Hi, our student research group needs a four-wheeled Mars rover with an arm and a camera mast. We'll build one a year for the contest season and use it for our own driving and handling experiments in between. Contest rules say 50 kg at most, without payload. It has to fit our van and doors: 1.2 m long, 0.95 m wide with the wheels straight, 1.4 m high, arm folded.

The course is sand, gravel and rock, with dust and sometimes light rain. I want 1 m/s on the flat, 20° slopes, and 100 mm rocks, both under a wheel and between the wheels. The sites are cramped, so it must turn on the spot and drive sideways. The arm must lift 5 kg at any reach, pick things off the ground 0.4 m ahead of the front wheels, and hold round handles up to 50 mm with 100 N of grip. The overview cameras should sit at least 0.75 m up and see over the body and the folded arm. We also need places for two small antennas, a red, amber and green status light, and our mascot riding where people can see it, out of the dust.

Our chargers are for six-cell 22.2 V packs. Plan for an hour of mixed work per charge, and let us charge without opening the body. One red button has to stop every drive, even if the software has hung, and the arm must not drop when it's pressed. We do the assembly and repairs ourselves, with ordinary workshop tools. How the pieces get made, and by whom, is up to you.

# The design

**What the course asks in numbers**

I take 52 kg, which is 510 N, as the driving weight.

- Level ground: 128 N a wheel.
- Landing on the front pair alone, doubled for the bump: 510 N up and, at a friction of 0.7, about 360 N sideways at each tyre.
- Arm: 5 kg at full stretch.

**Keeping four wheels down and turning in place**

1. **Two rockers with a differential.** A stiff frame stands on three wheels as soon as one meets a 100 mm rock. Springs would let the body sway whenever the arm lifts. Each side therefore gets a rocker on a pivot at 362 mm. Levers, links and a cross bar hold the body at the rockers' mean angle. Windows in the side plates stop the bar at ±20° of rock.

2. **Every wheel steers.** With skid steering, side drag at a friction of 0.7 resists with 4 × 90 N × 0.37 m = 133 N m. The wheels at rated torque give only 4 × 80 N × 0.355 m = 114 N m. Skidding cannot drive sideways either. A spot turn needs atan(370/355) = 46° and sideways driving 90°, so the range is ±100°. The steering axis passes through the middle of the tyre's contact, so bumps do not twist it. Turning a standing tyre takes about 128 N × 0.7 × 0.05 m = 4.5 N m, of 15 rated.

3. **Wheel drives: 300 mm tyres, 12 N m rated, 25 peak.**
   - A 20° slope takes 510 × sin 20° × 0.15 / 4 = 6.5 N m a wheel. Sand drag of 15% of the weight adds about 2.7.
   - Lifting a wheel's own load over a 100 mm edge takes 128 N × 0.141 m = 18 N m.
   - At 70 rpm the rover does 1.1 m/s.
   - The motor sits in a fixed drum inside the wheel. Two 6813 bearings round the drum carry the wheel, so the gearhead carries torque only.

4. **Legs and rockers in 6061.**
   - The leg's 16 × 30 mm section sees 510 × 0.102 + 360 × 0.297 = 159 N m, or 124 MPa.
   - The rocker is 20 × 40 × 3 box tube. Landing bends it with 510 × 0.37 = 189 N m, about 71 MPa at the cross-hole for the pivot shaft. Sideways it is only 20 mm deep, and 360 × 0.358 = 129 N m adds about 68 MPa beside the weld. Together that is above the yield of welded 6061, so this joint is a weak spot and must be strengthened before hard driving. A 40 × 40 × 3 tube brings it to 40 + 25 = 65 MPa; the tubes and their wider plugs add about 1 kg, and the steering housings need wider seats.
   - The 7075 differential bar takes about 330 MPa beside its bush in the same landing.

**Lifting 5 kg without a heavy arm**

5. **Chains at shoulder and elbow.** A motor straight on the shoulder would need a 95 N m gearhead that also carries the arm. A 10:19 chain cuts this to 50 N m. Bearings on both sides of the pinion keep the chain's 2.4 kN off the gearhead. The elbow motor lies inside the shoulder hub and drives through 15:40, so its gearhead needs 14 N m instead of 38.

6. **Torque, joint by joint.** The arm's own weight is an estimate, still to be weighed.

| Joint | Needed, N m | Rated, N m |
|---|---|---|
| Shoulder | 49 N × 1.10 m = 54, plus about 30 for the arm | 95 |
| Elbow | 49 × 0.561 = 27.5, plus about 7.5 | 38 |
| Wrist pitch | 49 × 0.195 = 9.6, plus about 1 | 12 |
| Forearm roll, wrist bent square | the same 10.6 | 11.5 |
| Yaw, on a 20° side slope | 84 × sin 20° = 29 | 42 |
| Tool roll, load 100 mm off the axis | 4.9 | 5 |

The upper arm is 30 × 30 × 2.5 tube. At its first screw hole it sees about 40 MPa. A crossed roller ring carries the turret and leaves a hollow middle for the cables.

7. **Gripper.** One pinion moves two racked jaws, 40 mm each. At 2.8 N m on a 9 mm radius each rack gets 156 N, which leaves a third for friction above the 100 N grip.

**Body, mast and mascot**

8. **A plate frame.** Two 4 mm side plates, square rails and cross beams bolt together flat. A welded frame would need a jig for one rover a year, and machining after welding to line up the pivots.

9. **Two posts, 350 mm apart.** A single post would hold a 640 mm crossbar on one clamp, with a camera 275 mm out twisting it. Leads leave through the stern's floor and enter the posts below their feet, so the posts hang to 137 mm above ground.

10. **Covers in sintered nylon.** They need no tooling. The mascot rides under a clear acrylic dome.

**Stopping without software**

11. The button breaks one line that holds the main contactor, wakes the motor bridges and lifts eleven brakes: four wheels and seven in the arm and gripper. Controllers are fed ahead of the contactor, so they keep their positions. Steering has no brake and relies on its 139:1 gearhead.

12. Two 22.2 V, 10 Ah packs give 444 Wh. A fused socket in the stern charges them in place.

**Making one a year**

- Laser-cut sheet: side plates, deck, turntable, shelf. The belly tub, battery strap and wrist bracket are also folded.
- Milled 6061: legs, cheeks, lugs, elbow block. The cheeks' bearing seats are bored in the set-up that cuts the foot.
- Turned: rims, hubs, drums, steering housings, shafts.
- 42CrMo4: spindles, spur pinions, shoulder sprocket, wrist axle. 7075: yaw and roll gears, elbow sprocket, jaws.
- Sawn stock: rockers, arm tubes, rails, posts.
- Sintered PA12: covers, mast clamps, gripper body, wrist housing. The wrist's bearing seats are bored afterwards.
- Bought: gearmotors, bearings, chains, bevel gears, tyres, cameras, packs.
- Dowel holes that carry torque or set chain centres are reamed with the pieces screwed together. These stay matched sets, so a spare needs reaming again.

**Cables**

- A 7 mm harness with power and bus runs along the rocker and down each leg. A loop at each steering housing gives the slack for ±100°.
- Arm leads rise through the turntable, with loops at shoulder, elbow, forearm roll, wrist and tool.

**Assembly and service**

1. Join plates, rails, beams and pivot housings; add stern and belly tub.
2. Slide in the rockers; hang the differential bar, set its links and add the front belly cover.
3. Build each steering unit, leg and wheel; plug the corners into the rockers.
4. Fit packs, shelf, boards and harness.
5. Build turret and arm on the deck, then lower the deck onto the rails.
6. Add covers and mast. Test the stop button with the wheels lifted.

The blade fuses change from below, through windows in the tub. The shelf's boards are within reach once the arm is raised and the hood is off. Changing a pack takes tools.

**Check against the brief**

| Target | Verdict |
|---|---|
| 50 kg | **Missed.** The budget is 48 kg, but the pieces add up to about 51.6 kg; 1.6 kg must go before a contest, and at least 2.6 kg with the wider rockers. Rims, drums, legs and covers must get thinner and the rocker plugs hollow, and their strength be worked out again |
| 1.2 × 0.95 × 1.4 m | Met: 1.04 × 0.85 × 1.245 m |
| 1 m/s | Met: 1.1 m/s |
| 20° slope | Torque met, 9.2 of 12 N m; grip and tipping to be tested |
| 100 mm rocks | Between the wheels 137 mm at the posts, but missed within 25 mm of each tyre, where the drum's flange and the leg hang down to 86 mm (both must end level with the drum's wall, 150 − 48 = 102 mm up, which takes a wider foot with its lower screws moved; a loaded tyre may use up the 2 mm to spare, so the height is to be measured under load); climbing has the torque, grip to be tested |
| Spot turn, sideways | Met: ±100° |
| 5 kg at any reach | Within every rating by estimate; elbow, forearm roll and tool roll have under 10% spare, to be tested |
| Ground, 0.4 m ahead | Met: about 0.51 m |
| 50 mm handles, 100 N | Size met: up to 61 mm, where a round handle meets the middle guide rod; grip force to be tested |
| Cameras at 0.75 m, clear view | Met: lowest lens about 0.875 m, folded arm about 0.77 m, dome top 0.742 m |
| Antennas, status light, mascot | Met |
| 22.2 V, charging closed | Met |
| One hour | Allows 444 W on average; to be tested |
| Stop button | Stopping the drives met by the circuit; the brakes' hold on the arm to be tested |
| Dust, light rain | Missed: behind the deck the hood is open above the radio and an arm board, the deck has open windows, and the side air intakes have no filter. The hood needs a floor under the gripper, the windows lids and each intake a filter mat; cooling, and dust through the differential bar's windows, are then to be tested |
| One a year, ordinary tools | Met for screwed joints; a new rocker needs welding, and a spare for a matched set needs reaming |

Other trade-offs:

- The folded gripper rests in the hood, so the shoulder must rise before the turret turns.
- The upper arm stops 5° below level in front.
- A landing tips each pivot with 510 × 0.235 + 360 × 0.362 = 250 N m against a 4 mm side plate. The plate's bending there needs a load test.
- The M6 screws at the differential's link eyes hold the ball 7 mm off the lever. In the landing that gives 189 N m / 0.074 m × 7 mm = 18 N m of bending, too much for an M6 screw, so these joints must be strengthened before hard driving. Each eye needs a second cheek, so that its screw is held on both sides of the ball. Up to 2.55 kN × 14 mm / 4 = 9 N m then remains, for which the screw's size and grade must be worked out.

**Too heavy, and too weak for a hard landing**

The model that follows has none of these changes yet. The rockers, the link eyes, the weight and the clearance beside the tyres hold up its release; the filter mats, the hood's floor and the deck's lids can go into a finished rover, before it drives in rain.

design.py (build123d, millimetres) builds the pieces and their assembly, and ends with product, the parts list, where each made piece names the folder of its shop programs. Part 1 of 5:

FILE: design.py
"""Four-wheeled Mars rover: steered hub drives on two rockers, a six-axis arm and a twin-post mast."""

from collections import defaultdict, namedtuple
from contextlib import contextmanager
from functools import cache
from math import acos, asin, atan, cos, degrees, hypot, pi, radians, sin, sqrt, tan

from build123d import *


# ---- Stance. The front is -y; the rover's right side is -x.
WHEELBASE, TRACK, TYRE_D = 740, 710, 300
AXLE_Z, PIVOT_Z = TYRE_D / 2, 362
STEER_RANGE, ROCK_RANGE = 100, 20

# ---- Standards
PITCH = {2: 0.4, 2.5: 0.45, 3: 0.5, 4: 0.7, 5: 0.8, 6: 1, 8: 1.25}  # ISO 261
CLEAR = {2: 2.4, 2.5: 2.9, 3: 3.4, 4: 4.5, 5: 5.5, 6: 6.6}  # ISO 273
SUNK = 2.24  # ISO 10642 head, in diameters
KEYS = {6: (2, 4), 8: (2, 5), 12: (4, 7.8), 15: (5, 9.8), 17: (5, 10.8)}  # DIN 6885: shaft, key width, keyway's top from the axis
Bearing = namedtuple("Bearing", "name bore outside width cup", defaults=(0,))  # cup: the width of a tapered roller bearing's outer ring
Clip = namedtuple("Clip", "name seat groove thick slot back lug")
Chain = namedtuple("Chain", "pitch roller inner plate height rows")  # ISO 606
WHEEL_BEARING, STEER_BEARING, PIVOT_BEARING = Bearing("6813", 65, 85, 10), Bearing("32904", 20, 37, 12, 9), Bearing("6005", 25, 47, 12)
SHOULDER_BEARING, HUB_BEARING, SHAFT_BEARING = PIVOT_BEARING, Bearing("6809", 45, 58, 7), Bearing("6001", 12, 28, 8)
ELBOW_BEARING, ROLL_BEARING, AXLE_BEARING = Bearing("6804", 20, 32, 7), Bearing("6803", 17, 26, 5), Bearing("6802", 15, 24, 5)
CHAIN_BEARING, YAW_BEARING, SPUR_BEARING, BEVEL_BEARING = Bearing("6003", 17, 35, 10), Bearing("6901", 12, 24, 6), Bearing("688", 8, 16, 5), Bearing("638", 8, 28, 9)  # beside the pinions
CLIP_20, CLIP_25 = Clip("DIN 471 20x1.2", 20, 19, 1.2, 1.3, 2.6, 4), Clip("DIN 471 25x1.2", 25, 23.9, 1.2, 1.3, 3, 4.4)
CLIP_65, CLIP_85 = Clip("DIN 471 65x2.5", 65, 62, 2.5, 2.65, 6.3, 7.8), Clip("DIN 472 85x3", 85, 88.5, 3, 3.15, 7.2, 8.6)
CHAIN_08B, CHAIN_05B2 = Chain(12.7, 8.51, 7.75, 3.6, 11.8, (0,)), Chain(8, 5, 3, 1.8, 7.1, (-2.82, 2.82))
SMALL_DOWEL, LARGE_DOWEL = (4, 14), (5, 16)  # ISO 2338 m6 in reamed holes
SHAFT_WASHER, AXLE_WASHER, PIN_WASHER = (6.4, 20, 2), (5.3, 18, 1.5), (8.4, 24, 2)
PLUG_WAY = 17  # every closed hole that a motor's lead runs through passes its eight-way Micro-Fit plug, 16 over the corners
LEAD, SLIP, PRESS, GAP, BACKLASH = 0.5, 0.05, 0.015, 0.3, 0.1  # lead-in chamfer, slip fit, press fit, room round printed pieces, gear play
SQUEEZE = 0.5  # by which rubber plugs and grommets are larger than their holes

# ---- Gearmotors: stages (diameter, length) behind the face, pilot, shaft, key (from, to), face screws (size, circle)
# A shaft that passes through a bearing has a loose key.
Gearmotor = namedtuple("Gearmotor", "stages pilot shaft shaft_l key screw circle loose_key", defaults=(False,))
WHEEL_MOTOR = Gearmotor(((52, 52), (68, 24), (45, 5)), 32, 12, 27, (11, 25), 4, 42)
STEER_MOTOR = Gearmotor(((42, 38), (41, 18), (36, 12)), 25, 12, 22, (8, 21), 3, 35)
YAW_MOTOR = Gearmotor(((42, 38), (41, 18), (40, 20), (36, 12)), 25, 12, 34, (13, 27), 3, 35)
SHOULDER_MOTOR = Gearmotor(((60, 16), (66, 26), (66, 16), (68, 6), (68, 24), (62, 12), (66, 6), (62, 14)), 40, 17, 45, (15, 34), 5, 52, True)
MOTOR_EARS = (8, 66, 9, -54, 14)  # round the shoulder motor's flange: count, circle, diameter, face, length
ELBOW_BRAKE = (20, 18)  # power-off brake of 0.1 N m behind the encoder
ELBOW_MOTOR = STEER_MOTOR._replace(stages=(*STEER_MOTOR.stages, ELBOW_BRAKE), shaft_l=67, key=(23, 50), loose_key=True)
ROLL_MOTOR = Gearmotor(((36, 34), (35, 22), (36, 8)), 20, 8, 23, (6, 16), 3, 29)
PITCH_MOTOR = Gearmotor(((36, 44), (35, 38), (34, 18), (32, 12)), 20, 8, 50, (39.5, 49.5), 3, 29, True)
GRIP_MOTOR = Gearmotor(((22, 24), (21, 18)), 11, 6, 15, (6, 14), 2, 17)

# ---- Wheel: z runs inboard along the axle from the middle of the tyre
RIM_D, RIM_WALL, RIM_HALF, RIM_FLANGE_D, RIM_WEB = 152, 2.5, 50, 165, 3  # 6 inch bead seat
TYRE_SIDE, TYRE_ROOM = ((83, 50), (104, 58), (126, 53.5), (136, 45)), ((84, 44), (104, 53), (124, 49), (131, 42))  # radius, half width
TYRE_RIB, CROWN_R, CROWN_HALF, CROWN_T, TUBE_T = ((132, 42), (143, 42), (140, 49), (128, 56), (124, 51)), 144, 31, 5.5, 1.2
SIDE_BEAD, CROWN_SEAM = (118, 56.2, 1.2), 0.8  # the moulded ring on each sidewall (radius, half width, size), and the seam round the tread
LUG_ROWS, LUG_W, LUG_L, LUG_SIDE, BEAD_W = 15, 25, 25, 22, 8
VALVE_Z, VALVE_D, VALVE_R, VALVE_L = -28, 8, 62, 20  # TR87 bent valve, reached behind the hub cover
INNER_FLANGE, COVER_Z, COVER_T = 4, -62, 3
COVER_CIRCLE, DRIVE_CIRCLE, RIM_CIRCLE, WHEEL_SCREWS = 155, 26, 108, 8
HUB_D, HUB_FLANGE_D, HUB_FLANGE_T, HUB_Z0, HUB_Z1 = 94, 118, 7, -36, 11.5
WHEEL_BEARINGS_Z, WHEEL_SEAL = (-34, -8), (70, 85, 5)
DRUM_END, DRUM_FACE, DRUM_CUP, DRUM_LEDGE, DRUM_MOUTH_D, DRUM_FLANGE_D, DRUM_FLANGE_T = -40, -33, 17, 50, 90, 128, 6
DRIVE_HUB_D, DRIVE_HUB_L = 34, 20
WHEEL_BOARD_D, WHEEL_BOARD_CIRCLE, BOARD_T = 89, 81, 1.6

# ---- Leg: x runs inboard from the steering axis, y is the height
LEG_W, LEG_BOSS_W, LEG_BOSS_R, LEG_TOP, LEG_UNDER, LEG_FACE, LEG_BACK, LEG_OUT, LEG_IN = 30, 40, 22, 341, 322, 62, 88, 110, 94
LEG_OUTLINE = ((-LEG_BOSS_R, LEG_UNDER), (68, LEG_UNDER), (LEG_IN, 297), (LEG_IN, 233), (LEG_FACE, 211), (LEG_FACE, 89), (73, 89),
               (LEG_BACK, 115), (LEG_BACK, 205), (LEG_OUT, 225), (LEG_OUT, 305), (76, LEG_TOP), (-LEG_BOSS_R, LEG_TOP))
LEG_FILLET, LEG_POCKET, LEG_POCKET_Z, LEG_SCREWS = 11, (76, 20, 16), 154, (8, 54)
LEG_PIN_Z, LEG_PIN_WELL = (LEG_TOP + LEG_UNDER) / 2, 11

# ---- Steering unit: z is the height, +y points along the rocker
STEER_D, STEER_NECK_D, STEER_Z0, STEER_STEP, STEER_Z1, STEER_FLAT = 64, 58, 342, 404, 414, 28
STEER_BEARINGS_Z, STEER_SEAL, STEER_LEDGE_D = (348, 364), (25, 37, 5), 32
STEER_NUT, STEER_NUT_ROOM, SPINDLE_THREAD = (32, 6), 45, (20, 1, 8)  # DIN 981 KM4, room for its socket; diameter, pitch and length
SLEEVE_D, SLEEVE_Z0, SLEEVE_FLOOR, SPINDLE_TOP = 48, 383, 4.5, 382.5
CAP_D, CAP_TOP, CAP_WALL, CAP_LEAD_Z = 48, 459, 2.8, 447
GREASE_Z, SLEEVE_PIN_Z, CAP_PIN_Z, STEER_SEAM = 362, 409, 423, (346, 1.1, 0.4)  # the seam's height, width and depth
GREASE_PORTS, SIX = (210, 270, 330), range(30, 360, 60)

# ---- Rockers and differential; on the pivot z is the distance from the middle of the rover
ROCKER_W, ROCKER_H, ROCKER_WALL = 20, 40, 3
PLUG_L, PLUG_PITCH, PLUG_PLAY, PLUG_SCREWS = 73, 20, 0.2, (22, 62)
PIVOT_D, PIVOT_FLANGE_D, PIVOT_FLANGE_T, PIVOT_CIRCLE, PIVOT_END = 55, 76, 8, 65, 196
SHAFT_D, SHAFT_BORE, SHAFT_Z0, SHAFT_FLOOR, SHAFT_SPIGOT, LEVER_BORE = 30, 16, 114, 270, 25, 28
LEVER_Z, LEVER_T, LEVER_R, LEVER_TIP_R = 197, 12, 21, 9
BAR_Y, BAR_Z, BAR_T, BAR_MID_R, BAR_TIP_R = -85, 295.1, 8, 20, 10
BALL_W, ROD_END_L = 14, 30
LINK_X, LINK_Z = LEVER_Z + LEVER_T + BALL_W / 2, BAR_Z - BALL_W / 2
LEVER_L = PIVOT_Z - LINK_Z
BUSH_D, BUSH_BORE, BUSH_FLANGE, BAR_PIN_D, BAR_PIN_HEAD = 24, 20, (32, 1.8), 16, (30, 3)

# ---- Frame
INSIDE, PLATE_T, TOP_Z, PLATE_Z0 = 116, 4, 424, 285
OUTSIDE = INSIDE + PLATE_T
FRONT_Y, REAR_Y, NOSE_Z0 = -250, 398, 333
RAIL, RAIL_END, DECK_T, DECK_REAR = 15, 392, 6, -90
RAIL_X, RAIL_TOP = INSIDE - RAIL / 2, TOP_Z - DECK_T
RAIL_SCREWS, DECK_SCREWS = (-205, -135, -30, 45, 220, 335), (-236, -155, -104)
HOOD_SCREWS, COCKPIT_SCREWS, TAIL_SCREWS = (-68, 70), (120, 318), (355,)
BEAM, BEAMS = 20, ((100, 310), (365, 312), (365, 372))  # 20 x 20 slotted profile
PIVOT_BEAM_W, PIVOT_BEAM_T, PIVOT_BEAM_Z = 40, 15, 305
GLAND_D, GLANDS, NOSE_SCREWS = 25, ((-54, 384), (54, 384)), ((-222, 394), (-185, 394))
BELLY_Z, BELLY_HALF, BELLY_KNEE, BELLY_TOP, TUB_Y0, TUB_Y1, TUB_T, BEND_R = 228, 80, 275, 299, 20, 300, 2, 2
TUB_SCREWS, CHIN_SCREWS, STERN_SCREWS = ((45, 292), (160, 292), (275, 292)), ((4, 292), (-200, 339)), ((320, 292), (388, 392))
POD_SCREWS = ((140, 385), (275, 385), (205, 314))

# ---- Covers: half outlines as (x, y, z), mirrored about the middle
WALL, BOSS_D, WELL_D, SEAM_H = 2.5, 14, 8.5, 8
NOSE_JAW = ((78, -321, 333), (97, -304, 333), (126, -252, 333), (84, -323, 389), (102, -302, 389), (126, -252, 389), (126, -234, 389))
NOSE_BROW = ((88, -328, 388), (106, -302, 388), (127, -252, 388), (127, -177, 388), (90, -331, 416), (108, -301, 416), (128, -252, 416), (128, -122, 416),
             (86, -324, 423), (104, -298, 423), (125, -252, 423), (125, -109, 423), (72, -308, 431), (62, -276, 431))
CHIN = ((116, 19.7, 345), (116, 19.7, BELLY_KNEE), (BELLY_HALF, 19.7, BELLY_Z), (116, -250, 345), (116, -250, 328), (74, -308, 345), (74, -308, 331))
STERN = ((116, 300.3, TOP_Z), (116, 300.3, BELLY_KNEE), (BELLY_HALF, 300.3, BELLY_Z), (116, REAR_Y, TOP_Z), (116, REAR_Y, 289), (104, REAR_Y, 283))
HOOD_ROWS = ((-186, 123, 462), (-140, 123, 481), (-80, 123, 490), (0, 122, 491), (99.7, 120, 487))  # y, half width, crown
COCKPIT_Y0, COCKPIT_Y1, COCKPIT_Z = 100, 340, 492
COCKPIT = ((120, COCKPIT_Y0, TOP_Z), (120, COCKPIT_Y1, TOP_Z), (120, COCKPIT_Y0, 462), (120, 235, COCKPIT_Z), (96, 122, COCKPIT_Z), (112, COCKPIT_Y1, COCKPIT_Z), (70, COCKPIT_Y0, 484))
TAIL = ((120, 340.3, TOP_Z), (120, 400, TOP_Z), (112, 340.3, COCKPIT_Z), (68, 392, 497), (58, 340.3, 540), (30, 356, 540))
POD = ((120.2, 112, 300), (120.2, 300, 297), (120.2, 300, 455), (120.2, 238, 488), (120.2, 140, 466), (120.2, 92, 400), (150, 112, 457),
       (195, 64, 392), (195, 296, 399), (195, 298, 291), (195, 98, 300), (150, 66, 392))
POD_SEAM, POD_INTAKE, POD_FRAME_T = ((40, 290), (122, 290), (92, 392), (168, 490), (40, 490)), ((128, 176), (310, 372)), 2.2
CANOPY_Y, CANOPY = 232, ((104, 0), (102, 90), (92, 160), (62, 222), (0, 250))  # radius, height
BUST_ROWS = ((0, 88, 62), (35, 88, 59), (68, 82, 50), (92, 50, 38))  # height, half width, half depth
HEAD, NECK_R, BACKPACK = ((-13, 158, 38), (-4, 192, 45)), 28, (118, 42, 130)  # y, z and radius of jaw and skull
FEATURES = ((0, -50, 178, 8), (-45, -4, 183, 9), (45, -4, 183, 9))  # nose and ears
CAMERA, CAMERA_Y, CAMERA_Z = (156, 26, 24), -312, 402
STOP_AT, ISOLATOR_AT, CHARGE_AT = (-50, 396), (50, 342), (50, 396)

# ---- Electrics
FLOOR_Z, PACK_VOLTS = BELLY_Z + TUB_T, 22.2
PACK, PACKS_Y, STRAP_W, STRAP_T, STRAP_FOOT, MAT_T, TRAY_H = (156, 64, 58), (181, 245), 60, 1.5, 20, 2, 14
CONTACTOR_AT, FUSE_AT, FUSE_BLOCK_AT, DIODE_AT = (-40, 48, 25), (36, 48, 24), (0, 94, 54), (-50, 120, 14)  # x, y, half distance of the screws
FUSE_LID, FUSE_BLOCK_LID = (30, 24), (88, 28)  # the fuses are changed from below, through windows in the tub
RACK_Z, RACK_T, RACK_HALF, RACK_Y0, RACK_Y1, RACK_SCREW_X = 320, 3, 92, -104, 125, 70
JOINT_BOARD, JOINT_BOARDS_X, JOINT_BOARDS_Y = (130, 64), -37, (-48, 20, 88)
SHELF_Z, SHELF_T, SHELF_HALF, SHELF_Y0, SHELF_TAB, PILLARS = 352, 2, 108, -84, (60, 162), ((-84, -68), (84, -24), (-84, 100), (84, 100))
SUPPLY_BOARD, SUPPLY_AT, MASTER_BOARD, MASTER_AT, BOARD_EDGE, STANDOFF_H = (90, 70), (67, 76), (70, 60), (67, -3), 4.5, 6
COMPUTER, COMPUTER_AT, RADIO, RADIO_AT, NAVIGATOR, NAVIGATOR_AT = (100, 80, 28), (0, 80), (64, 46, 22), (67, -59), (50, 32, 16), (78, 143)
# Sockets, as (x, y) on their boards; all stand upright
WHEEL_PLUGS = {"bus": (-28, 4), "motor": (28, 6)}
JOINT_PLUGS = {"bus": (57, 6), 1: (-42, 24), 2: (-15, 24), 3: (15, 24), 4: (42, 24)}
SUPPLY_PLUGS = {"inlet": (-22, 28), "stop": (-4, 28), "coil": (10, 28), "master": (38, 8), "computer": (-18, -28), "bus": (0, -28), "radio": (18, -28)}
MASTER_PLUGS = {"inlet": (-29, 6), "bus": (-18, 23), "stack light": (-2, 23), "light bar": (16, 23), "computer": (-14, -23)}

# ---- Arm. On the turret x runs along the shoulder axis and y to the rear.
YAW_Y, YAW_POSE, SHOULDER_POSE, FOREARM_POSE, TOOL_POSE = -216, 20, 17, 8, 67
SHOULDER_DIP = 5  # the upper arm goes so far below level in front
RING, RING_SPLIT, RING_CIRCLES, RING_Z, COLLAR_T = (35, 95, 15), 66, (45, 83), TOP_Z - 1, 2  # crossed roller ring RU66, sunk into the deck
TABLE_Z, TABLE_T, TABLE_SIDES, TABLE_FRONT, TABLE_REAR, TABLE_BORE = RING_Z + RING[2] + COLLAR_T, 8, (-86, 90), -90, 72, 30
YAW_MODULE, YAW_TEETH, YAW_GEAR_Z, YAW_GEAR_W, YAW_HUB_D = 1.5, (24, 72), 404, 12, 54
YAW_CENTRES = YAW_MODULE * sum(YAW_TEETH) / 2
YAW_PLATE_Z, YAW_PLATE_T, YAW_POSTS = 390, 4, ((-30, -4), (30, -4), (-30, 24), (30, 24))
SHOULDER_Z, CHEEK_X, CHEEK_T, CHEEK_R, CHEEK_WAIST, CHEEK_SCREWS = 552, 75, 10, 27, 492, (-2, 28, 58)
MIDDLE_X, MIDDLE_R, MIDDLE_SCREWS, MIDDLE_DOWELS = -28, 33, (-2, 26, 54), (12, 40)
FAR_T, FAR_R, FAR_LOBE_R, FAR_WINDOW, FAR_SCREWS, FAR_DOWELS = 14, 30, 24, (8, 487, 44), (-66, -34, 20, 58), (-50,)
SHOULDER_TEETH, SHOULDER_LINKS, SHOULDER_CHAIN_X, SHOULDER_SPROCKET_T, MOTOR_ANGLE = (10, 19), 28, 64.5, 7.2, 37
BRACKET_X, BRACKET_T, BRACKET_R, PILOT_DEPTH, BRACKET_SCREWS, BRACKET_DOWELS = 40, 14, 34, 2.5, (-27, 0, 27), (-13.5, 13.5)
SHOULDER_HUB_D, SHOULDER_BORE, SHOULDER_X0, SHOULDER_FLOOR, SHOULDER_FLANGE_D, SHOULDER_FLANGE_T = 50, 43, -25, 53, 67, 6
BRAKE_POCKET_D, BRAKE_FLOOR = 23, 72  # in the hub's tail, for the elbow's brake and the cores beside it
LUG_CIRCLE, SPROCKET_CIRCLE, SPROCKET_PILOT, LID_X0, LID_X1, LID_SCREW_X, STEADY_SCREW_X = 58.5, 38, 29, -36, -16, -20.5, 2
ELBOW_TEETH, ELBOW_LINKS, ELBOW_CHAIN_X, ELBOW_SPROCKET_T, ELBOW_BOSS_D, ELBOW_CIRCLE = (15, 40), 162, -46, 2.5, 56, 44
UPPER_X, UPPER_TUBE, UPPER_WALL, LUG_T, ROOT_NECK, ELBOW_NECK, ELBOW_LUG_R, TANG_L, TANG_SCREWS = 36, 30, 2.5, 24.8, 46, 36, 22, 50, (14, 38)
TAKE_UP = 2  # each way, in the slots that tension the elbow's chain
FORE_X, BLOCK, BLOCK_FRONT, CASE_SCREW = -8, 56, 30, 22
FOREARM, FORE_D, FORE_WALL, FORE_PORT_Z = 366, 40, 1.5, 160
ROLL_TEETH, ROLL_LEDGE_D, ROLL_PLATE_T, CASE_T, CASE_WALL, CASE_LOBE_R = (32, 48), 23, 5, 18, 5, 21
ROLL_CENTRES, ROLL_GEAR_Z, ROLL_GEAR_W, ROLL_BEARINGS_Z, ROLL_SLEEVE_END, STUB_CIRCLE, STUB_FLANGE = sum(ROLL_TEETH) / 2, 36, 9, (39, 84), 135, 32, (43, 4)
WRIST_D, WRIST_X0, WRIST_X1, WRIST_NECK, WRIST_SPIGOT, TUBE_BOLT = 56, -23, 21, 32, 24, 9
WRIST_LID_D, WRIST_LID_T = 50, 6.5
WRIST_ROOM, WRIST_WALL_X, PITCH_MOUNT_T, AXLE_FLANGE, AXLE_CIRCLE, AXLE_KEY = 48, (9, 16), 9, (38, 6), 28, (-16, -2)
BEVEL_MODULE, BEVEL_TEETH, BEVEL_W, BEVEL_SEAT_Z, BEVEL_SHOULDER_X, NECK_SEAT_END = 1.5, (15, 30), 8, -26, -1, -21
TOOL_DRIVE = (52, 54, 38, 30, 31.5)  # strain wave size 11: case diameter, length, flange, screw circles of case and flange
FLANGE_T, WRIST_BRACKET_T, WRIST_BRACKET_W, WRIST_BRACKET_Z, WRIST_BEND_R, PROBE_Z = 3, 6, 44, 33, 9, 19
GRIP_Z0 = WRIST_BRACKET_Z + WRIST_BRACKET_T + TOOL_DRIVE[1] + FLANGE_T
GRIP_FACE, GRIP_FLOOR, GRIP_ROD_Z, GRIP_TOP, GRIP_STEADY_Z, GRIP_POINT, FINGER_TIP = (GRIP_Z0 + z for z in (43, 47, 53.2, 59, 65.5, 99, 117))
GRIP_NECK, GRIP_HALF, GRIP_L, GRIP_TEETH, GRIP_ROD_X, JAW_BUSH = 43, 24, 116, 18, 15.6, (6, 8, 8)
JAW_TRAVEL, JAW_POSE, FINGER, PAD, VEE = 40, 11, (30, 11), (30, 8, 3), (20, 5.5)

# ---- Cables and their ties; on a bar each cable lies at (across, out, diameter)
HARNESS_D, WHEEL_LEAD_D, LEAD_D, WIRE_D, POWER_D = 7, 6.5, 5, 3, 5
TIES_Y, LEG_TIE_Z, LEG_MID, ARM_TIES_X = {(-1, -1): 238, (-1, 1): 157, (1, -1): 288, (1, 1): 238}, 262, (LEG_IN + LEG_OUT) / 2, (130, 420)  # the front left tie stands clear of the leg's swing
FORE_TIES_Z, TOOL_TIE_Z = (215, 275), 74
ON_ROCKER = ((3.5, (ROCKER_H + HARNESS_D) / 2 + 0.2, HARNESS_D), (-3.5, (ROCKER_H + LEAD_D) / 2 + 0.2, LEAD_D))
ON_LEG = ((0, (LEG_W + HARNESS_D) / 2 + 0.2, HARNESS_D),)
ON_ARM = tuple(((k - 1.5) * (LEAD_D + 0.2), (UPPER_TUBE + LEAD_D) / 2 + 0.2, LEAD_D) for k in range(4))

# ---- Mast
POST_HOLES_Z, POST_HOLE_D = (168, 908), 10
POST_X, POST_Y, POST_Z0, POST_Z1, MAST_D, MAST_WALL, SLEEVE_OUT = 175, 335, 138, 1165, 18, 2, 28
CROSSBAR_Y, CROSSBAR_Z, CROSSBAR_L, SADDLE = 313, 965, 640, 16
FOOT_Z, FOOT_H, FOOT_T, FOOT_FRONT_Y = 342, 84, 8, 311
CLAMP_SPAN, CLAMP_BOLTS, HANGER_L, HANGER_BOLT = (-28, 60), (-18, 46), 54, 17
LIGHT_BAR_X, DOME_CAMERA_X, MOUNTS_Z, MOUNT = -4, 275, (572, 1015), (60, 66)
LAMP_OFFSET, LAMP_CLAMP_Z, LAMP_CLAMP_H, LAMP_D, LAMP_BASE, LAMP_LENS, LAMP_CAP = 32, 1047, 40, 36, 30, 41, 5


# ======== Places, holes and outlines that many pieces share ========

BELOW, ABOVE = (Align.CENTER, Align.CENTER, Align.MAX), (Align.CENTER, Align.CENTER, Align.MIN)
X, Y, Z = Vector(1, 0, 0), Vector(0, 1, 0), Vector(0, 0, 1)
FLIP, ALONG_X = Rot(180, 0, 0), Location(Plane.YZ)
Drilling = namedtuple("Drilling", "place d depth thread thread_depth sink reamed", defaults=(0, 0, 0, False))


def facing(x, y, z, out):
    """A place on a face; its z points out of the material, as a screw's head does."""
    return Location(Plane((x, y, z), z_dir=out))


def ring(count, circle, z, out=1, start=0):
    return [Rot(0, 0, start + 360 * k / count) * facing(circle / 2, 0, z, Z * out) for k in range(count)]


def spokes(angles, radius, z):
    return [Rot(0, 0, a) * facing(radius, 0, z, X) for a in angles]


def on(frame, places, lift=0):
    return [frame * p * Pos(0, 0, lift) for p in places]


def clearance(places, size, depth, sunk=False):
    return [Drilling(p, CLEAR[size], depth + 0.2, sink=round(SUNK * size + 0.1, 1) * sunk) for p in places]


def drilled(places, d, depth, reamed=False):
    return [Drilling(p, d, depth, reamed=reamed) for p in places]


def dowelled(places, dowel, depth):
    return drilled(places, dowel[0], depth + 2, True)


def tapped(places, size, depth, through=False):
    pitch = PITCH[size]
    depth += 2 * pitch * through
    return [Drilling(p, round(20 * (size - pitch) + 0.1) / 20, round(depth + 1.5 * pitch + 0.05, 2), size, depth) for p in places]


def section(*steps):
    """Half section of a turned piece, from (diameter, z) or (diameter, z, chamfer)."""
    corners, points = [Vector(s[0] / 2, s[1]) for s in steps], []
    for k, (step, here) in enumerate(zip(steps, corners)):
        beside = (corners[k - 1], corners[(k + 1) % len(corners)])
        points += [here + (other - here).normalized() * step[2] for other in beside] if len(step) > 2 else [here]
    return Plane.XZ * Face(Wire.make_polygon(points))


@cache
def drill_body(d, depth, thread, thread_depth, sink):
    mouth = [(sink, 0), ((thread or d), -(sink - (thread or d)) / 2)] if sink else [(thread or d, 0)]
    flank = [(thread, -thread_depth), (d, -thread_depth)] if thread else []
    return Solid.revolve(section((0, 0), *mouth, *flank, (d, -depth), (0, -depth - 0.3 * d)), 360, Axis.Z)


def drill(holes):
    add([h.place * drill_body(*h[1:6]) for h in holes], mode=Mode.SUBTRACT)


def rod(place, d, length, mode=Mode.ADD):
    add(place * Solid.make_cylinder(d / 2, length), mode=mode)


def block(xs, ys, zs, mode=Mode.ADD):
    add(Solid.make_box(*(max(v) - min(v) for v in (xs, ys, zs)), Plane((min(xs), min(ys), min(zs)))), mode=mode)


def outline(points, plane=Plane.XY):
    return plane * Face(Wire.make_polygon(points))


def groove(clip, z, way, seat=None):
    """The corners of a circlip's groove that begins at z."""
    lip = seat or clip.seat
    return [(lip, z), (clip.groove, z), (clip.groove, z + way * clip.slot), (lip, z + way * clip.slot)]


def keyway(shaft, z0, z1):
    block((0, KEYS[shaft][1]), (-KEYS[shaft][0] / 2, KEYS[shaft][0] / 2), (z0, z1), Mode.SUBTRACT)


def hollow(place, *steps):
    """Takes away a turned room, given as for section."""
    add(place * Solid.revolve(section((0, steps[0][1]), *steps, (0, steps[-1][1])), 360, Axis.Z), mode=Mode.SUBTRACT)


def polar(radius, angle):
    return Vector(radius * cos(angle), radius * sin(angle))


def toothed(edges, teeth):
    return Face(Wire([e.rotate(Axis.Z, 360 * k / teeth) for k in range(teeth) for e in edges]))


def gear_outline(module, teeth):
    """Involute teeth of 20 degrees, the first on +x."""
    pitch, pressure, step = module * teeth / 2, radians(20), 2 * pi / teeth
    base, tip, root = pitch * cos(pressure), pitch + module, pitch - 1.25 * module
    half = lambda r: step / 4 - BACKLASH / (2 * pitch) + tan(pressure) - pressure - tan(a := acos(min(base / r, 1))) + a
    low = max(base, root)
    edges = [Edge.make_three_point_arc(*(polar(r, s * half(r)) for r in (low, pitch, tip))) for s in (-1, 1)]
    edges += [Edge.make_line(polar(root, s * half(low)), polar(low, s * half(low))) for s in (-1, 1) if low > root]
    edges += [Edge.make_three_point_arc(*(polar(tip, s * half(tip)) for s in (-1, 0, 1))),
              Edge.make_three_point_arc(*(polar(root, a) for a in (half(low), step / 2, step - half(low))))]
    return toothed(edges, teeth)


def pitch_radius(chain, teeth):
    return chain.pitch / (2 * sin(pi / teeth))


def sprocket_outline(chain, teeth):
    """Roller seats and flanks to ISO 606; the first seat lies on +x."""
    radius, seat, half = pitch_radius(chain, teeth), chain.roller / 2 + 0.15, pi / teeth
    chord, flank = radius * cos(half), chain.pitch - seat
    rise = asin(chain.roller / 2 / flank)
    side = lambda s: [Vector(chord + flank * sin(a), s * (flank * cos(a) - chain.pitch / 2)).rotate(Axis.Z, degrees(half)) for a in (0, rise / 2, rise)]
    near, far = side(-1), side(1)
    return toothed([Edge.make_three_point_arc(Vector(near[0].X, -near[0].Y), (radius - seat, 0), near[0]), Edge.make_three_point_arc(*near),
                    Edge.make_line(near[2], far[2]), Edge.make_three_point_arc(*far)], teeth)


@cache
def chain_run(chain, teeth, links):
    """Centre distance, roller centres and both sprockets' angles; the small sprocket is at the origin, the large one on +x."""
    small, large = (pitch_radius(chain, n) for n in teeth)
    centres = links * chain.pitch / 3
    for _ in range(20):
        lean = asin((large - small) / centres)
        wraps = teeth[0] * (0.5 - lean / pi), teeth[1] * (0.5 + lean / pi)
        straight = (links - sum(wraps)) / 2
        centres = straight * chain.pitch / cos(lean)
    hub, start, rollers = Vector(centres, 0), pi / 2 + lean, []
    for k in range(links):
        if k < wraps[0]:
            rollers.append(polar(small, start + 2 * pi * k / teeth[0]))
        elif k < wraps[0] + straight:
            rollers.append(polar(small, -start) + polar((k - wraps[0]) * chain.pitch, -lean))
        elif k < links - straight:
            angle = -start + 2 * pi * (k - wraps[0] - straight) / teeth[1]
            rollers.append(hub + polar(large, angle))
        else:
            rollers.append(polar(small, start) + polar((links - k) * chain.pitch, lean))
    return centres, rollers, (degrees(start), degrees(angle))


def two_rounds(r0, r1, centres):
    """Two rounds on the x axis and their tangents."""
    a, hub = pi / 2 + asin((r1 - r0) / centres), Vector(centres, 0)
    return Face(Wire([Edge.make_three_point_arc(polar(r0, a), (-r0, 0), polar(r0, -a)), Edge.make_line(polar(r0, -a), hub + polar(r1, -a)),
                      Edge.make_three_point_arc(hub + polar(r1, -a), (centres + r1, 0), hub + polar(r1, a)), Edge.make_line(hub + polar(r1, a), polar(r0, a))]))


def faceted(points, both_sides=True):
    with BuildPart() as skin:
        ConvexPolyhedron([*points, *((-x, y, z) for x, y, z in points if both_sides)])
    return skin.part


def inset(skin, wall, open_to=()):
    """The room in a faceted skin; it runs out through the facets that face open_to."""
    room = Solid.make_box(2000, 2000, 2000, Plane((-1000, -1000, -1000)))
    for face in skin.faces():
        out = face.normal_at()
        depth = -5 if any(out.dot(way) > 0.999 for way in open_to) else wall
        room = room.split(Plane(face.center() - out * depth, z_dir=out), Keep.BOTTOM)
    return room


SHOULDER_CENTRES, _, SHOULDER_PHASE = chain_run(CHAIN_08B, SHOULDER_TEETH, SHOULDER_LINKS)
UPPER_ARM, _, ELBOW_PHASE = chain_run(CHAIN_05B2, ELBOW_TEETH, ELBOW_LINKS)
MOTOR_Y, MOTOR_Z = -SHOULDER_CENTRES * sin(radians(MOTOR_ANGLE)), SHOULDER_Z - SHOULDER_CENTRES * cos(radians(MOTOR_ANGLE))


# ======== Standard parts ========

@cache
def make_screw(kind, d, length):
    """Cap (ISO 4762), button (ISO 7380), sunk (ISO 10642), set (ISO 4026) and tapping (ISO 7049) screws."""
    tip = [(0, -length), (d, -length, 0.12 * d)]
    cap = {2: 3.8, 2.5: 4.5, 3: 5.5, 4: 7, 5: 8.5, 6: 10}.get(d)
    top, shape = {"cap": (d, [*tip, (d, 0), (cap, 0), (cap, d, 0.1 * d), (0, d)]),
                  "button": (0.55 * d, [*tip, (d, 0), (1.9 * d, 0), (1.9 * d, 0.08 * d), (1.6 * d, 0.3 * d), (0.8 * d, 0.55 * d), (0, 0.55 * d)]),
                  "sunk": (0, [*tip, (d, -(SUNK - 1) * d / 2), (SUNK * d, 0), (0, 0)]),
                  "set": (0, [*tip, (d, 0), (0, 0)]),
                  "tapping": (0.83 * d, [(0, -length), (0.2 * d, -length), (d, 0.8 * d - length), (d, 0), (1.9 * d, 0), (1.9 * d, 0.48 * d), (1.25 * d, 0.83 * d), (0, 0.83 * d)])}[kind]
    with BuildPart() as screw:
        revolve(section(*shape), Axis.Z)
        with BuildSketch(Plane.XY.offset(top)):
            RegularPolygon(d * {"cap": 0.4, "set": 0.25}.get(kind, 0.3), 6, major_radius=False)
        extrude(amount=-d * (0.4 if kind == "button" else 0.5), mode=Mode.SUBTRACT)
    return screw.part


@cache
def make_nut(d, flats, height, collar=0):
    with BuildPart() as nut:
        with BuildSketch():
            RegularPolygon(flats / 2, 6, major_radius=False)
        extrude(amount=height)
        if collar:
            rod(Pos(0, 0, height), 0.9 * flats, collar)
        rod(Pos(), d, height + collar, Mode.SUBTRACT)
    return nut.part


@cache
def make_ring(bore, outside, width, z=0):
    with BuildPart() as washer:
        revolve(section((bore, z), (outside, z), (outside, z + width), (bore, z + width)), Axis.Z)
    return washer.part


@cache
def make_race(bearing, outer):  # balls, rollers and lips are left out
    split = bearing.bore + 0.32 * (bearing.outside - bearing.bore)
    seat, free, width = (bearing.outside, split + 0.6, bearing.cup or bearing.width) if outer else (bearing.bore, split, bearing.width)
    with BuildPart() as race:
        revolve(section((free, 0), (seat, 0, 0.3), (seat, width, 0.3), (free, width)), Axis.Z)
    return race.part


@cache
def make_circlip(clip):
    """An eccentric ring with two lugs, as it sits in its groove."""
    seat, out = clip.groove / 2, 1 if clip.groove < clip.seat else -1

    def band(width, shift=0):
        inner, outer = (Wire.make_circle(seat), Pos(shift, 0) * Wire.make_circle(seat + out * width))[::out]
        return Face(outer, [inner])

    with BuildPart() as circlip:
        with BuildSketch():
            add(band(clip.lug))
            Rectangle(clip.seat, 2 * clip.lug + 3, align=(Align.MIN, Align.CENTER), mode=Mode.INTERSECT)
            add(band(0.75 * clip.back, -0.25 * out * clip.back))
            Rectangle(clip.seat, 3, align=(Align.MIN, Align.CENTER), mode=Mode.SUBTRACT)
        extrude(amount=clip.thick)
    return circlip.part


@cache
def make_dowel(d, length):
    with BuildPart() as pin:
        revolve(section((0, 0), (d, 0, 0.1 * d), (d, length, 0.1 * d), (0, length)), Axis.Z)
    return pin.part


@cache
def make_seal(bore, outside, width):
    with BuildPart() as seal:
        revolve(section((bore, 0), (outside, 0), (outside, width), (outside - 3, width), (outside - 3, 1.5), (bore + 3, 1.5), (bore + 2, width - 1), (bore, width - 1)), Axis.Z)
    return seal.part


@cache
def make_stud(d, length):
    with BuildPart() as stud:
        revolve(section((0, 0), (d, 0, 0.1 * d), (d, -length, 0.1 * d), (0, -length)), Axis.Z)
    return stud.part


@cache
def make_plug(bore, hole, head, length):
    """A rubber grommet, or without a bore a plug; its head lies on z = 0."""
    shank = hole + SQUEEZE  # the ribs that grip are drawn as one round
    with BuildPart() as plug:
        revolve(section((bore, -length), (shank, -length, LEAD), (shank, 0), (head, 0), (head, 1.5, LEAD), (bore, 1.5)), Axis.Z)
    return plug.part


@cache
def make_clinch_nut():
    with BuildPart() as nut:
        revolve(section((4, -0.9), (5.4, -0.9), (5.4, 0), (7.9, 0), (7.9, 2), (4, 2)), Axis.Z)
    return nut.part


def face_screws(motor, z=0, out=1):
    return ring(4, motor.circle, z, out, 45)


def motor_threads(motor):
    return tapped(face_screws(motor), motor.screw, 2.5 * motor.screw)


@cache
def make_gearmotor(motor):
    """Gearhead, motor, brake and encoder behind the face at z = 0."""
    with BuildPart() as case:
        z = 0
        for d, length in motor.stages:
            revolve(section((0, z), (d, z, 0.4), (d, z - length, 0.4), (0, z - length)), Axis.Z)
            z -= length
        if motor is SHOULDER_MOTOR:
            count, circle, d, face, length = MOTOR_EARS
            for ear in ring(count, circle, face, -1, 180 / count):
                rod(ear, d, length)
                rod(ear * Pos(0, 0, -3), 0.6 * d, length + 6)
        rod(Pos(), motor.pilot - SLIP, 2)
        rod(Pos(0, 0, -12), motor.shaft + SLIP, 14, Mode.SUBTRACT)
        rod(Pos(0, 0, -12.05), motor.shaft + 3 + SLIP, 4.1, Mode.SUBTRACT)
        drill(motor_threads(motor))
    return case.part


@cache
def make_gearmotor_shaft(motor):
    with BuildPart() as shaft:
        d = motor.shaft - 0.025 * (not motor.loose_key)
        revolve(section((0, -12), (motor.shaft + 3, -12), (motor.shaft + 3, -8), (d, -8), (d, motor.shaft_l, LEAD), (0, motor.shaft_l)), Axis.Z)
        width, top = KEYS[motor.shaft]
        if motor.loose_key:
            add(make_key(motor), mode=Mode.SUBTRACT)
        else:
            block((0, top - 0.2), (-width / 2, width / 2), motor.key)
        if motor is SHOULDER_MOTOR:
            drill(SHAFT_END_THREAD)
    return shaft.part


@cache
def make_key(motor):
    width, top = KEYS[motor.shaft]
    with BuildPart() as key:
        block((top - 0.2 - width, top - 0.2), (-width / 2, width / 2), motor.key)
    return key.part


SHAFT_END_THREAD = tapped([Pos(0, 0, SHOULDER_MOTOR.shaft_l)], 6, 17)


@cache
def make_chain(chain, teeth, links):  # the link plates are drawn as bands
    centres, rollers, _ = chain_run(chain, teeth, links)
    band = lambda grow: two_rounds(*(pitch_radius(chain, n) + grow for n in teeth), centres)
    half = max(chain.rows) + chain.inner / 2 + chain.plate
    with BuildPart() as loop:
        extrude(band(chain.height / 2) - band(-chain.height / 2), amount=half, both=True)
        for row in chain.rows:
            extrude(Pos(0, 0, row) * band(chain.height), amount=chain.inner / 2, both=True, mode=Mode.SUBTRACT)
        with Locations(*rollers):
            Cylinder(chain.roller / 2, 2 * half + 1.2)
    return loop.part


@cache
def make_spacer(bearing, length):
    """Keeps the outer rings of two bearings apart."""
    outside, bore = bearing.outside - 0.1, round(bearing.bore + 0.6 * (bearing.outside - bearing.bore))
    with BuildPart() as spacer:
        revolve(section((bore, 0), (outside, 0, 0.3), (outside, length, 0.3), (bore, length)), Axis.Z)
    return spacer.part


@cache
def make_inner_spacer(bearing, length):
    """Keeps their inner rings apart."""
    outside, bore = round(bearing.bore + 0.25 * (bearing.outside - bearing.bore)), bearing.bore + 0.2
    with BuildPart() as spacer:
        revolve(section((bore, 0, 0.3), (outside, 0), (outside, length), (bore, length, 0.3)), Axis.Z)
    return spacer.part


# ======== Wheel ========

def tyre_section(side, crown, bead, base=RIM_D / 2):
    """Sidewall and shoulder are arcs; the crown is part of a sphere."""
    edge = sqrt(crown ** 2 - CROWN_HALF ** 2)
    with BuildSketch(Plane.XZ) as half:
        with BuildLine():
            for s in (1, -1):
                p = [(r, s * w) for r, w in side]
                Line((base, s * bead), p[0])
                ThreePointArc(*p[:3])
                ThreePointArc(*p[2:], (edge, s * CROWN_HALF))
            ThreePointArc((edge, CROWN_HALF), (crown, 0), (edge, -CROWN_HALF))
            Line((base, bead), (base, -bead))
        make_face()
    return half.sketch


@cache
def make_tyre():
    w, l, step = LUG_W / 2, LUG_L / 2, 360 / LUG_ROWS
    wing = [(-l, w), (-3.5, w - 1), (-2, 3), (2, 3), (3.5, w - 1), (l, w), (l - 3, 0)]
    cross = wing + [(-a, -b) for a, b in wing]
    stub = [(-9, 0), (-2, 3), (2, 3), (9, 0), (10, 10), (-10, 10)]
    lugs = [(0, 0, 1, cross)] + [(a, s * z, s, shape) for s in (1, -1) for a, z, shape in ((step / 2, LUG_SIDE, cross), (0, 29, stub))]
    with BuildPart() as row:
        for angle, z, s, shape in lugs:
            extrude(Rot(0, 0, angle) * outline([(a, z + s * b) for a, b in shape], Plane.YZ.offset(130)), amount=22, dir=polar(1, radians(angle)))
        add(Rot(0, 0, 180) * Solid.make_sphere(TYRE_D / 2), mode=Mode.INTERSECT)
        for angle in (-step / 4, step / 4):
            for s in (1, -1):
                extrude(Rot(0, 0, angle) * outline([(r, s * z) for r, z in TYRE_RIB], Plane.XZ), amount=3, both=True)
    with BuildPart() as tyre:
        revolve(tyre_section(TYRE_SIDE, CROWN_R, RIM_HALF), Axis.Z)
        r, z, size = SIDE_BEAD
        for s in (1, -1):
            revolve(outline([(r - 2 * size, s * (z - size)), (r + 2 * size, s * (z - 2 * size)), (r + size / 2, s * (z + size)), (r - size / 2, s * (z + size))], Plane.XZ), Axis.Z)
        add(make_ring(2 * CROWN_R - 2, 2 * (CROWN_R + CROWN_SEAM), 2 * CROWN_SEAM, -CROWN_SEAM))
        add([Rot(0, 0, step * k - 90) * lug for k in range(LUG_ROWS) for lug in row.solids()])
        revolve(tyre_section(TYRE_ROOM, CROWN_R - CROWN_T, RIM_HALF - BEAD_W), Axis.Z, mode=Mode.SUBTRACT)
    return tyre.part


VALVE = spokes([90], RIM_D / 2, VALVE_Z)


@cache
def make_inner_tube():
    with BuildPart() as tube:
        revolve(tyre_section(TYRE_ROOM, CROWN_R - CROWN_T, RIM_HALF - BEAD_W), Axis.Z)
        elbow, stem = facing(0, VALVE_R, VALVE_Z, Y), RIM_D / 2 - VALVE_R
        rod(elbow * Pos(0, 0, -VALVE_D / 2 - 1), VALVE_D, stem + VALVE_D / 2 + 2)
        rod(Pos(0, VALVE_R, VALVE_Z) * FLIP, VALVE_D - 0.3, VALVE_L)
        air = [(r - TUBE_T * (k > 1), w - TUBE_T) for k, (r, w) in enumerate(TYRE_ROOM)]
        revolve(tyre_section(air, CROWN_R - CROWN_T - TUBE_T, RIM_HALF - BEAD_W - TUBE_T, RIM_D / 2 + TUBE_T), Axis.Z, mode=Mode.SUBTRACT)
        rod(elbow * Pos(0, 0, -2), 3.4, stem + 5, Mode.SUBTRACT)
        rod(Pos(0, VALVE_R, VALVE_Z) * FLIP, 3, VALVE_L, Mode.SUBTRACT)  # the valve's core is left out
    return tube.part


RIM_SCREWS = ring(WHEEL_SCREWS, RIM_CIRCLE, RIM_WEB)
COVER_SCREWS = ring(WHEEL_SCREWS, COVER_CIRCLE, COVER_Z, -1, 12)
DRIVE_SCREWS = ring(WHEEL_SCREWS, DRIVE_CIRCLE, COVER_Z, -1, 22.5)
INNER_RIM_HOLES = clearance(RIM_SCREWS, 4, RIM_WEB)
OUTER_RIM_HOLES = clearance(ring(WHEEL_SCREWS, RIM_CIRCLE, 0), 4, RIM_WEB) + tapped(COVER_SCREWS, 3, 7) + drilled(VALVE, VALVE_D + 0.5, RIM_WALL + 0.5)


def rim_section(end, way):
    well = RIM_D - 2 * RIM_WALL
    steps = ((HUB_D, 0, LEAD), (RIM_D, 0, 1), (RIM_D, RIM_HALF), (RIM_FLANGE_D, RIM_HALF, 1), (RIM_FLANGE_D, end, LEAD), (well, end, LEAD), (well, RIM_WEB), (HUB_D, RIM_WEB, LEAD))
    return section(*((d, way * z, *edge) for d, z, *edge in steps))


@cache
def make_inner_rim():
    with BuildPart() as rim:
        revolve(rim_section(RIM_HALF + INNER_FLANGE, 1), Axis.Z)
        drill(INNER_RIM_HOLES)
    return rim.part


@cache
def make_outer_rim():
    with BuildPart() as rim:
        revolve(rim_section(-COVER_Z, -1), Axis.Z)
        drill(OUTER_RIM_HOLES)
    return rim.part


WHEEL_HUB_HOLES = tapped(ring(WHEEL_SCREWS, RIM_CIRCLE, -RIM_WEB), 4, HUB_FLANGE_T, True)
WHEEL_CLIP_Z = WHEEL_BEARINGS_Z[1] + WHEEL_BEARING.width


@cache
def make_wheel_hub():
    seat, ledge, under = WHEEL_BEARING.outside - PRESS, WHEEL_BEARING.outside - 3.5, -RIM_WEB - HUB_FLANGE_T  # the ledge passes the drum's circlip, spread
    with BuildPart() as hub:
        revolve(section((ledge, HUB_Z0), (HUB_D - 2, HUB_Z0, LEAD), (HUB_D - 2, under), (HUB_FLANGE_D, under, LEAD), (HUB_FLANGE_D, -RIM_WEB, LEAD), (HUB_D - SLIP, -RIM_WEB),
                        (HUB_D - SLIP, HUB_Z1, LEAD), (seat, HUB_Z1, LEAD), *groove(CLIP_85, WHEEL_CLIP_Z, 1, seat)[::-1], (seat, WHEEL_BEARINGS_Z[0]), (ledge, WHEEL_BEARINGS_Z[0])), Axis.Z)
        drill(WHEEL_HUB_HOLES)
    return hub.part


WHEEL_SPACER_Z = WHEEL_BEARINGS_Z[0] + WHEEL_BEARING.width


def make_wheel_spacer():
    return make_spacer(WHEEL_BEARING, WHEEL_BEARINGS_Z[1] - WHEEL_SPACER_Z)


def make_drum_spacer():
    return make_inner_spacer(WHEEL_BEARING, WHEEL_BEARINGS_Z[1] - WHEEL_SPACER_Z)


@cache
def make_hub_cover():
    with BuildPart() as cover:
        with BuildSketch():
            Circle(RIM_FLANGE_D / 2)
            for screws, size in ((COVER_SCREWS, 3), (DRIVE_SCREWS, 4)):
                with Locations(*((p.position.X, p.position.Y) for p in screws)):
                    Circle(CLEAR[size] / 2, mode=Mode.SUBTRACT)
        extrude(amount=COVER_T)
    return cover.part


DRIVE_HUB_HOLES = tapped(DRIVE_SCREWS, 4, 10)


@cache
def make_drive_hub():
    top = COVER_Z + DRIVE_HUB_L
    with BuildPart() as hub:
        revolve(section((WHEEL_MOTOR.shaft, COVER_Z, LEAD), (DRIVE_HUB_D, COVER_Z, LEAD), (DRIVE_HUB_D, top, LEAD), (WHEEL_MOTOR.shaft, top, LEAD)), Axis.Z)
        keyway(WHEEL_MOTOR.shaft, COVER_Z, top)
        drill(DRIVE_HUB_HOLES)
    return hub.part


DRUM_SCREWS = [facing(a * LEG_SCREWS[0], b * LEG_SCREWS[1], LEG_FACE - DRUM_FLANGE_T, -Z) for a in (-1, 1) for b in (-1, 1)]
WHEEL_BOARD_SCREWS = ring(3, WHEEL_BOARD_CIRCLE, DRUM_LEDGE, 1, 90)
FLANGE_SCREWS = [Rot(0, 0, a) * Pos(DRUM_FLANGE_D / 2 - 6, 0, LEG_FACE) for a in (30, 150, 210, 330)]
DRUM_HOLES = (clearance(DRUM_SCREWS, 5, DRUM_FLANGE_T) + tapped(FLANGE_SCREWS, 3, DRUM_FLANGE_T, True) + tapped(WHEEL_BOARD_SCREWS, 2.5, 5.5)
              + clearance(face_screws(WHEEL_MOTOR, DRUM_END, -1), WHEEL_MOTOR.screw, DRUM_FACE - DRUM_END))


@cache
def make_motor_drum():
    seat, land, flange = WHEEL_BEARING.bore, WHEEL_SEAL[0], LEG_FACE - DRUM_FLANGE_T
    head, motor = WHEEL_MOTOR.stages[0][0] + 4, WHEEL_MOTOR.stages[1][0] + 4
    with BuildPart() as drum:
        revolve(section((WHEEL_MOTOR.pilot, DRUM_END, LEAD), (seat, DRUM_END, 1), *groove(CLIP_65, WHEEL_BEARINGS_Z[0], -1)[::-1], (seat, WHEEL_CLIP_Z), (land, WHEEL_CLIP_Z, LEAD),
                        (land, DRUM_CUP - 4), (motor + 6, DRUM_CUP - 4, LEAD), (motor + 6, DRUM_LEDGE - 9), (DRUM_MOUTH_D + 6, DRUM_LEDGE - 9, LEAD), (DRUM_MOUTH_D + 6, flange),
                        (DRUM_FLANGE_D, flange, LEAD), (DRUM_FLANGE_D, LEG_FACE, LEAD), (DRUM_MOUTH_D, LEG_FACE, LEAD), (DRUM_MOUTH_D, DRUM_LEDGE), (motor, DRUM_LEDGE, LEAD),
                        (motor, DRUM_CUP), (head, DRUM_CUP, LEAD), (head, DRUM_FACE), (WHEEL_MOTOR.pilot, DRUM_FACE, LEAD)), Axis.Z)
        drill(DRUM_HOLES)
    return drum.part


WHEEL_LEAD_AT = (24, -20)  # the motor's lead is laid into a notch that ends here, and sealed in with silicone


@cache
def make_wheel_board():
    with BuildPart() as board:
        with BuildSketch():
            Circle(WHEEL_BOARD_D / 2)
            with PolarLocations(WHEEL_BOARD_CIRCLE / 2, 3, 90):
                Circle(1.35, mode=Mode.SUBTRACT)
            SlotCenterPoint(Vector(WHEEL_LEAD_AT) * 1.5, WHEEL_LEAD_AT, WHEEL_LEAD_D + 0.5, mode=Mode.SUBTRACT)
        extrude(amount=BOARD_T)
    return board.part


# ======== Leg and steering ========

LEG_PIN = facing(0, LEG_PIN_Z, LEG_BOSS_W / 2 - 5, Z)
LEG_HOLES = (drilled([facing(0, LEG_TOP, 0, Y)], STEER_BEARING.bore, LEG_TOP - LEG_UNDER + 2, True)
             + tapped([facing(LEG_FACE, AXLE_Z + b * LEG_SCREWS[1], a * LEG_SCREWS[0], -X) for a in (-1, 1) for b in (-1, 1)], 5, 9.5)
             + drilled([LEG_PIN], 6.1, 8) + tapped([facing(0, LEG_PIN_Z, -LEG_BOSS_W / 2, -Z)], 6, 10, True))


@cache
def make_leg():
    with BuildPart() as leg:
        with BuildSketch() as side:
            Polygon(*LEG_OUTLINE, align=None)
            hollow = [LEG_OUTLINE[k] for k in (1, 2, 3, 8)]
            fillet([v for v in side.vertices() if (round(v.X), round(v.Y)) in hollow], LEG_FILLET)
        extrude(amount=LEG_W / 2, both=True)
        block((-LEG_BOSS_R, LEG_BOSS_R), (LEG_UNDER, LEG_TOP), (-LEG_BOSS_W / 2, LEG_BOSS_W / 2))
        with BuildSketch(Plane.YZ.offset(LEG_BACK)):
            with Locations((LEG_POCKET_Z, 0)):
                SlotOverall(*LEG_POCKET[:2])
        extrude(amount=-LEG_POCKET[2], mode=Mode.SUBTRACT)
        rod(LEG_PIN, LEG_PIN_WELL, 5, Mode.SUBTRACT)
        drill(LEG_HOLES)
    return leg.part

PLUG_SEATS = [facing(0, STEER_FLAT, PIVOT_Z + s * PLUG_PITCH / 2, Y) for s in (-1, 1)]
GREASE_WAYS = spokes(GREASE_PORTS, STEER_D / 2, GREASE_Z)  # they lead between the bearings, and screws shut them
STEER_HOUSING_HOLES = (tapped(PLUG_SEATS, 5, STEER_FLAT - STEER_BEARING.outside / 2, True) + tapped(GREASE_WAYS, 4, 9) + drilled(GREASE_WAYS, 2, (STEER_D - STEER_LEDGE_D) / 2 + 0.5)
                       + tapped(spokes(SIX, STEER_NECK_D / 2, SLEEVE_PIN_Z), 4, (STEER_NECK_D - SLEEVE_D) / 2, True))
STEER_LEDGE_Z, STEER_NUT_Z = (z + STEER_BEARING.width for z in STEER_BEARINGS_Z)
ROCKER_SEAT_W, ROCKER_SEAT_END = ROCKER_W + PLUG_PLAY, PIVOT_Z + ROCKER_H / 2


@cache
def make_steering_housing():
    """The two cups are pressed in from either end, back to back against the ledge."""
    seat, (seam, width, depth) = STEER_BEARING.outside - PRESS, STEER_SEAM
    with BuildPart() as housing:
        revolve(section((seat, STEER_Z0, LEAD), (STEER_D, STEER_Z0, LEAD), (STEER_D, seam), (STEER_D - 2 * depth, seam), (STEER_D - 2 * depth, seam + width), (STEER_D, seam + width),
                        (STEER_D, STEER_STEP, 1), (STEER_NECK_D, STEER_STEP), (STEER_NECK_D, STEER_Z1, LEAD), (SLEEVE_D, STEER_Z1, LEAD), (SLEEVE_D, SLEEVE_Z0),
                        (STEER_NUT_ROOM, SLEEVE_Z0), (STEER_NUT_ROOM, STEER_NUT_Z), (seat, STEER_NUT_Z, LEAD), (seat, STEER_BEARINGS_Z[1]),
                        (STEER_LEDGE_D, STEER_BEARINGS_Z[1]), (STEER_LEDGE_D, STEER_LEDGE_Z), (seat, STEER_LEDGE_Z)), Axis.Z)
        with BuildSketch(Plane.XZ.offset(-STEER_FLAT)):  # the groove's cheeks take the rocker's twist
            with Locations((0, ROCKER_SEAT_END - ROCKER_H)):
                SlotCenterToCenter(2 * ROCKER_H, ROCKER_SEAT_W, rotation=90)
        extrude(amount=-STEER_D, mode=Mode.SUBTRACT)
        drill(STEER_HOUSING_HOLES)
    return housing.part


SPINDLE_HOLES = drilled([facing(0, STEER_BEARING.bore / 2, LEG_PIN_Z, Y)], 6.1, STEER_BEARING.bore + 0.5)


@cache
def make_spindle():
    seat, land, bore = STEER_BEARING.bore, STEER_SEAL[0], STEER_MOTOR.shaft
    with BuildPart() as spindle:
        revolve(section((bore, LEG_UNDER, LEAD), (seat - SLIP, LEG_UNDER, LEAD), (seat - SLIP, LEG_TOP), (land, LEG_TOP, LEAD), (land, STEER_BEARINGS_Z[0]), (seat, STEER_BEARINGS_Z[0]),
                        (seat, SPINDLE_TOP, 0.7), (bore, SPINDLE_TOP, LEAD)), Axis.Z)
        keyway(bore, LEG_UNDER, SPINDLE_TOP)
        drill(SPINDLE_HOLES)
    return spindle.part


@cache
def make_spindle_nut():
    """It draws the two cones together; it is set to 0.3 N m of drag, and thread locker keeps it."""
    outside, height = STEER_NUT
    with BuildPart() as nut:
        revolve(section((SPINDLE_THREAD[0], 0), (25, 0), (outside, 2), (outside, height), (SPINDLE_THREAD[0], height)), Axis.Z)
        with PolarLocations(outside / 2, 4):
            Box(4, 4, height, align=ABOVE, mode=Mode.SUBTRACT)
    return nut.part


SLEEVE_BORE = STEER_MOTOR.stages[0][0] + 0.4
SLEEVE_HOLES = clearance(face_screws(STEER_MOTOR, SLEEVE_Z0, -1), STEER_MOTOR.screw, SLEEVE_FLOOR, True) + drilled(spokes(SIX, SLEEVE_D / 2, SLEEVE_PIN_Z), 4.1, 3.5)


@cache
def make_motor_sleeve():
    floor = SLEEVE_Z0 + SLEEVE_FLOOR
    with BuildPart() as sleeve:
        revolve(section((STEER_MOTOR.pilot, SLEEVE_Z0), (SLEEVE_D - SLIP, SLEEVE_Z0, LEAD), (SLEEVE_D - SLIP, STEER_Z1), (SLEEVE_BORE, STEER_Z1, LEAD),
                        (SLEEVE_BORE, floor), (STEER_MOTOR.pilot, floor, 0.3)), Axis.Z)
        drill(SLEEVE_HOLES)
    return sleeve.part


CAP_SCREWS = spokes(range(0, 360, 60), CAP_D / 2, CAP_PIN_Z)
CAP_OUTLET = spokes([90], CAP_D / 2, CAP_LEAD_Z)
CAP_HOLES = tapped(CAP_SCREWS, 3, CAP_WALL, True) + drilled(CAP_OUTLET, PLUG_WAY, CAP_WALL + 2.5)


@cache
def make_steering_cap():
    bore = CAP_D - 2 * CAP_WALL
    with BuildPart() as cap:
        revolve(section((bore, STEER_Z1, LEAD), (CAP_D, STEER_Z1), (CAP_D, CAP_TOP, 1), (0, CAP_TOP), (0, CAP_TOP - WALL), (bore, CAP_TOP - WALL)), Axis.Z)
        drill(CAP_HOLES)
    return cap.part


# ======== Rockers and differential ========

PLUG_W, PLUG_H = ROCKER_W - 2 * ROCKER_WALL - PLUG_PLAY, ROCKER_H - 2 * ROCKER_WALL - PLUG_PLAY
PLUG_HOLES = ([h for s in (-1, 1) for h in clearance([facing(0, 0, s * PLUG_PITCH / 2, -Y), facing(0, PLUG_L, s * PLUG_PITCH / 2, Y)], 5, PLUG_L / 2)]
              + tapped([facing(PLUG_W / 2, y, 0, X) for y in PLUG_SCREWS], 5, PLUG_W, True))


@cache
def make_rocker_plug():
    with BuildPart() as plug:
        with BuildSketch(Plane.YZ) as side:
            Rectangle(PLUG_L, PLUG_H, align=(Align.MIN, Align.CENTER))
            chamfer(side.vertices().group_by(Axis.X)[-1], LEAD)
        extrude(amount=PLUG_W / 2, both=True)
        drill(PLUG_HOLES)
    return plug.part


ROCKER_HALF = WHEELBASE / 2 - STEER_FLAT
ROCKER_SCREWS = [facing(ROCKER_W / 2, end * (ROCKER_HALF - y), 0, X) for end in (-1, 1) for y in PLUG_SCREWS]  # +x is outboard
ROCKER_HOLES = clearance(ROCKER_SCREWS, 5, ROCKER_WALL) + drilled([facing(ROCKER_W / 2, 0, 0, X)], SHAFT_SPIGOT, ROCKER_W + 0.5)


@cache
def make_rocker():
    with BuildPart() as rocker:
        with BuildSketch(Plane.XZ):
            Rectangle(ROCKER_W, ROCKER_H)
            Rectangle(ROCKER_W - 2 * ROCKER_WALL, ROCKER_H - 2 * ROCKER_WALL, mode=Mode.SUBTRACT)
        extrude(amount=ROCKER_HALF, both=True)
        drill(ROCKER_HOLES)
    return rocker.part


PIVOT_BEARINGS_Z = (OUTSIDE, PIVOT_END - 2 - PIVOT_BEARING.width)
PIVOT_SHAFT_HOLES = drilled([facing(LEVER_BORE / 2, 0, LEVER_Z + LEVER_T / 2, X)], 6.1, LEVER_BORE + 0.5)


@cache
def make_pivot_shaft():
    seat, shoulder, end = PIVOT_BEARING.bore, PIVOT_END - 2, (TRACK - ROCKER_W) / 2
    with BuildPart() as shaft:
        revolve(section((SHAFT_BORE, SHAFT_Z0), (seat, SHAFT_Z0, 1), *groove(CLIP_25, OUTSIDE, -1)[::-1], (seat, shoulder), (LEVER_BORE - SLIP, shoulder, 0.3),
                        (LEVER_BORE - SLIP, LEVER_Z + LEVER_T), (SHAFT_D, LEVER_Z + LEVER_T), (SHAFT_D, end), (SHAFT_SPIGOT - 0.1, end), (SHAFT_SPIGOT - 0.1, end + ROCKER_W, LEAD),
                        (0, end + ROCKER_W), (0, SHAFT_FLOOR), (SHAFT_BORE, SHAFT_FLOOR)), Axis.Z)
        drill(PIVOT_SHAFT_HOLES)
    return shaft.part


PIVOT_SCREWS = ring(4, PIVOT_CIRCLE, OUTSIDE, -1, 45)
PIVOT_HOUSING_HOLES = tapped(PIVOT_SCREWS, 5, PIVOT_FLANGE_T, True)
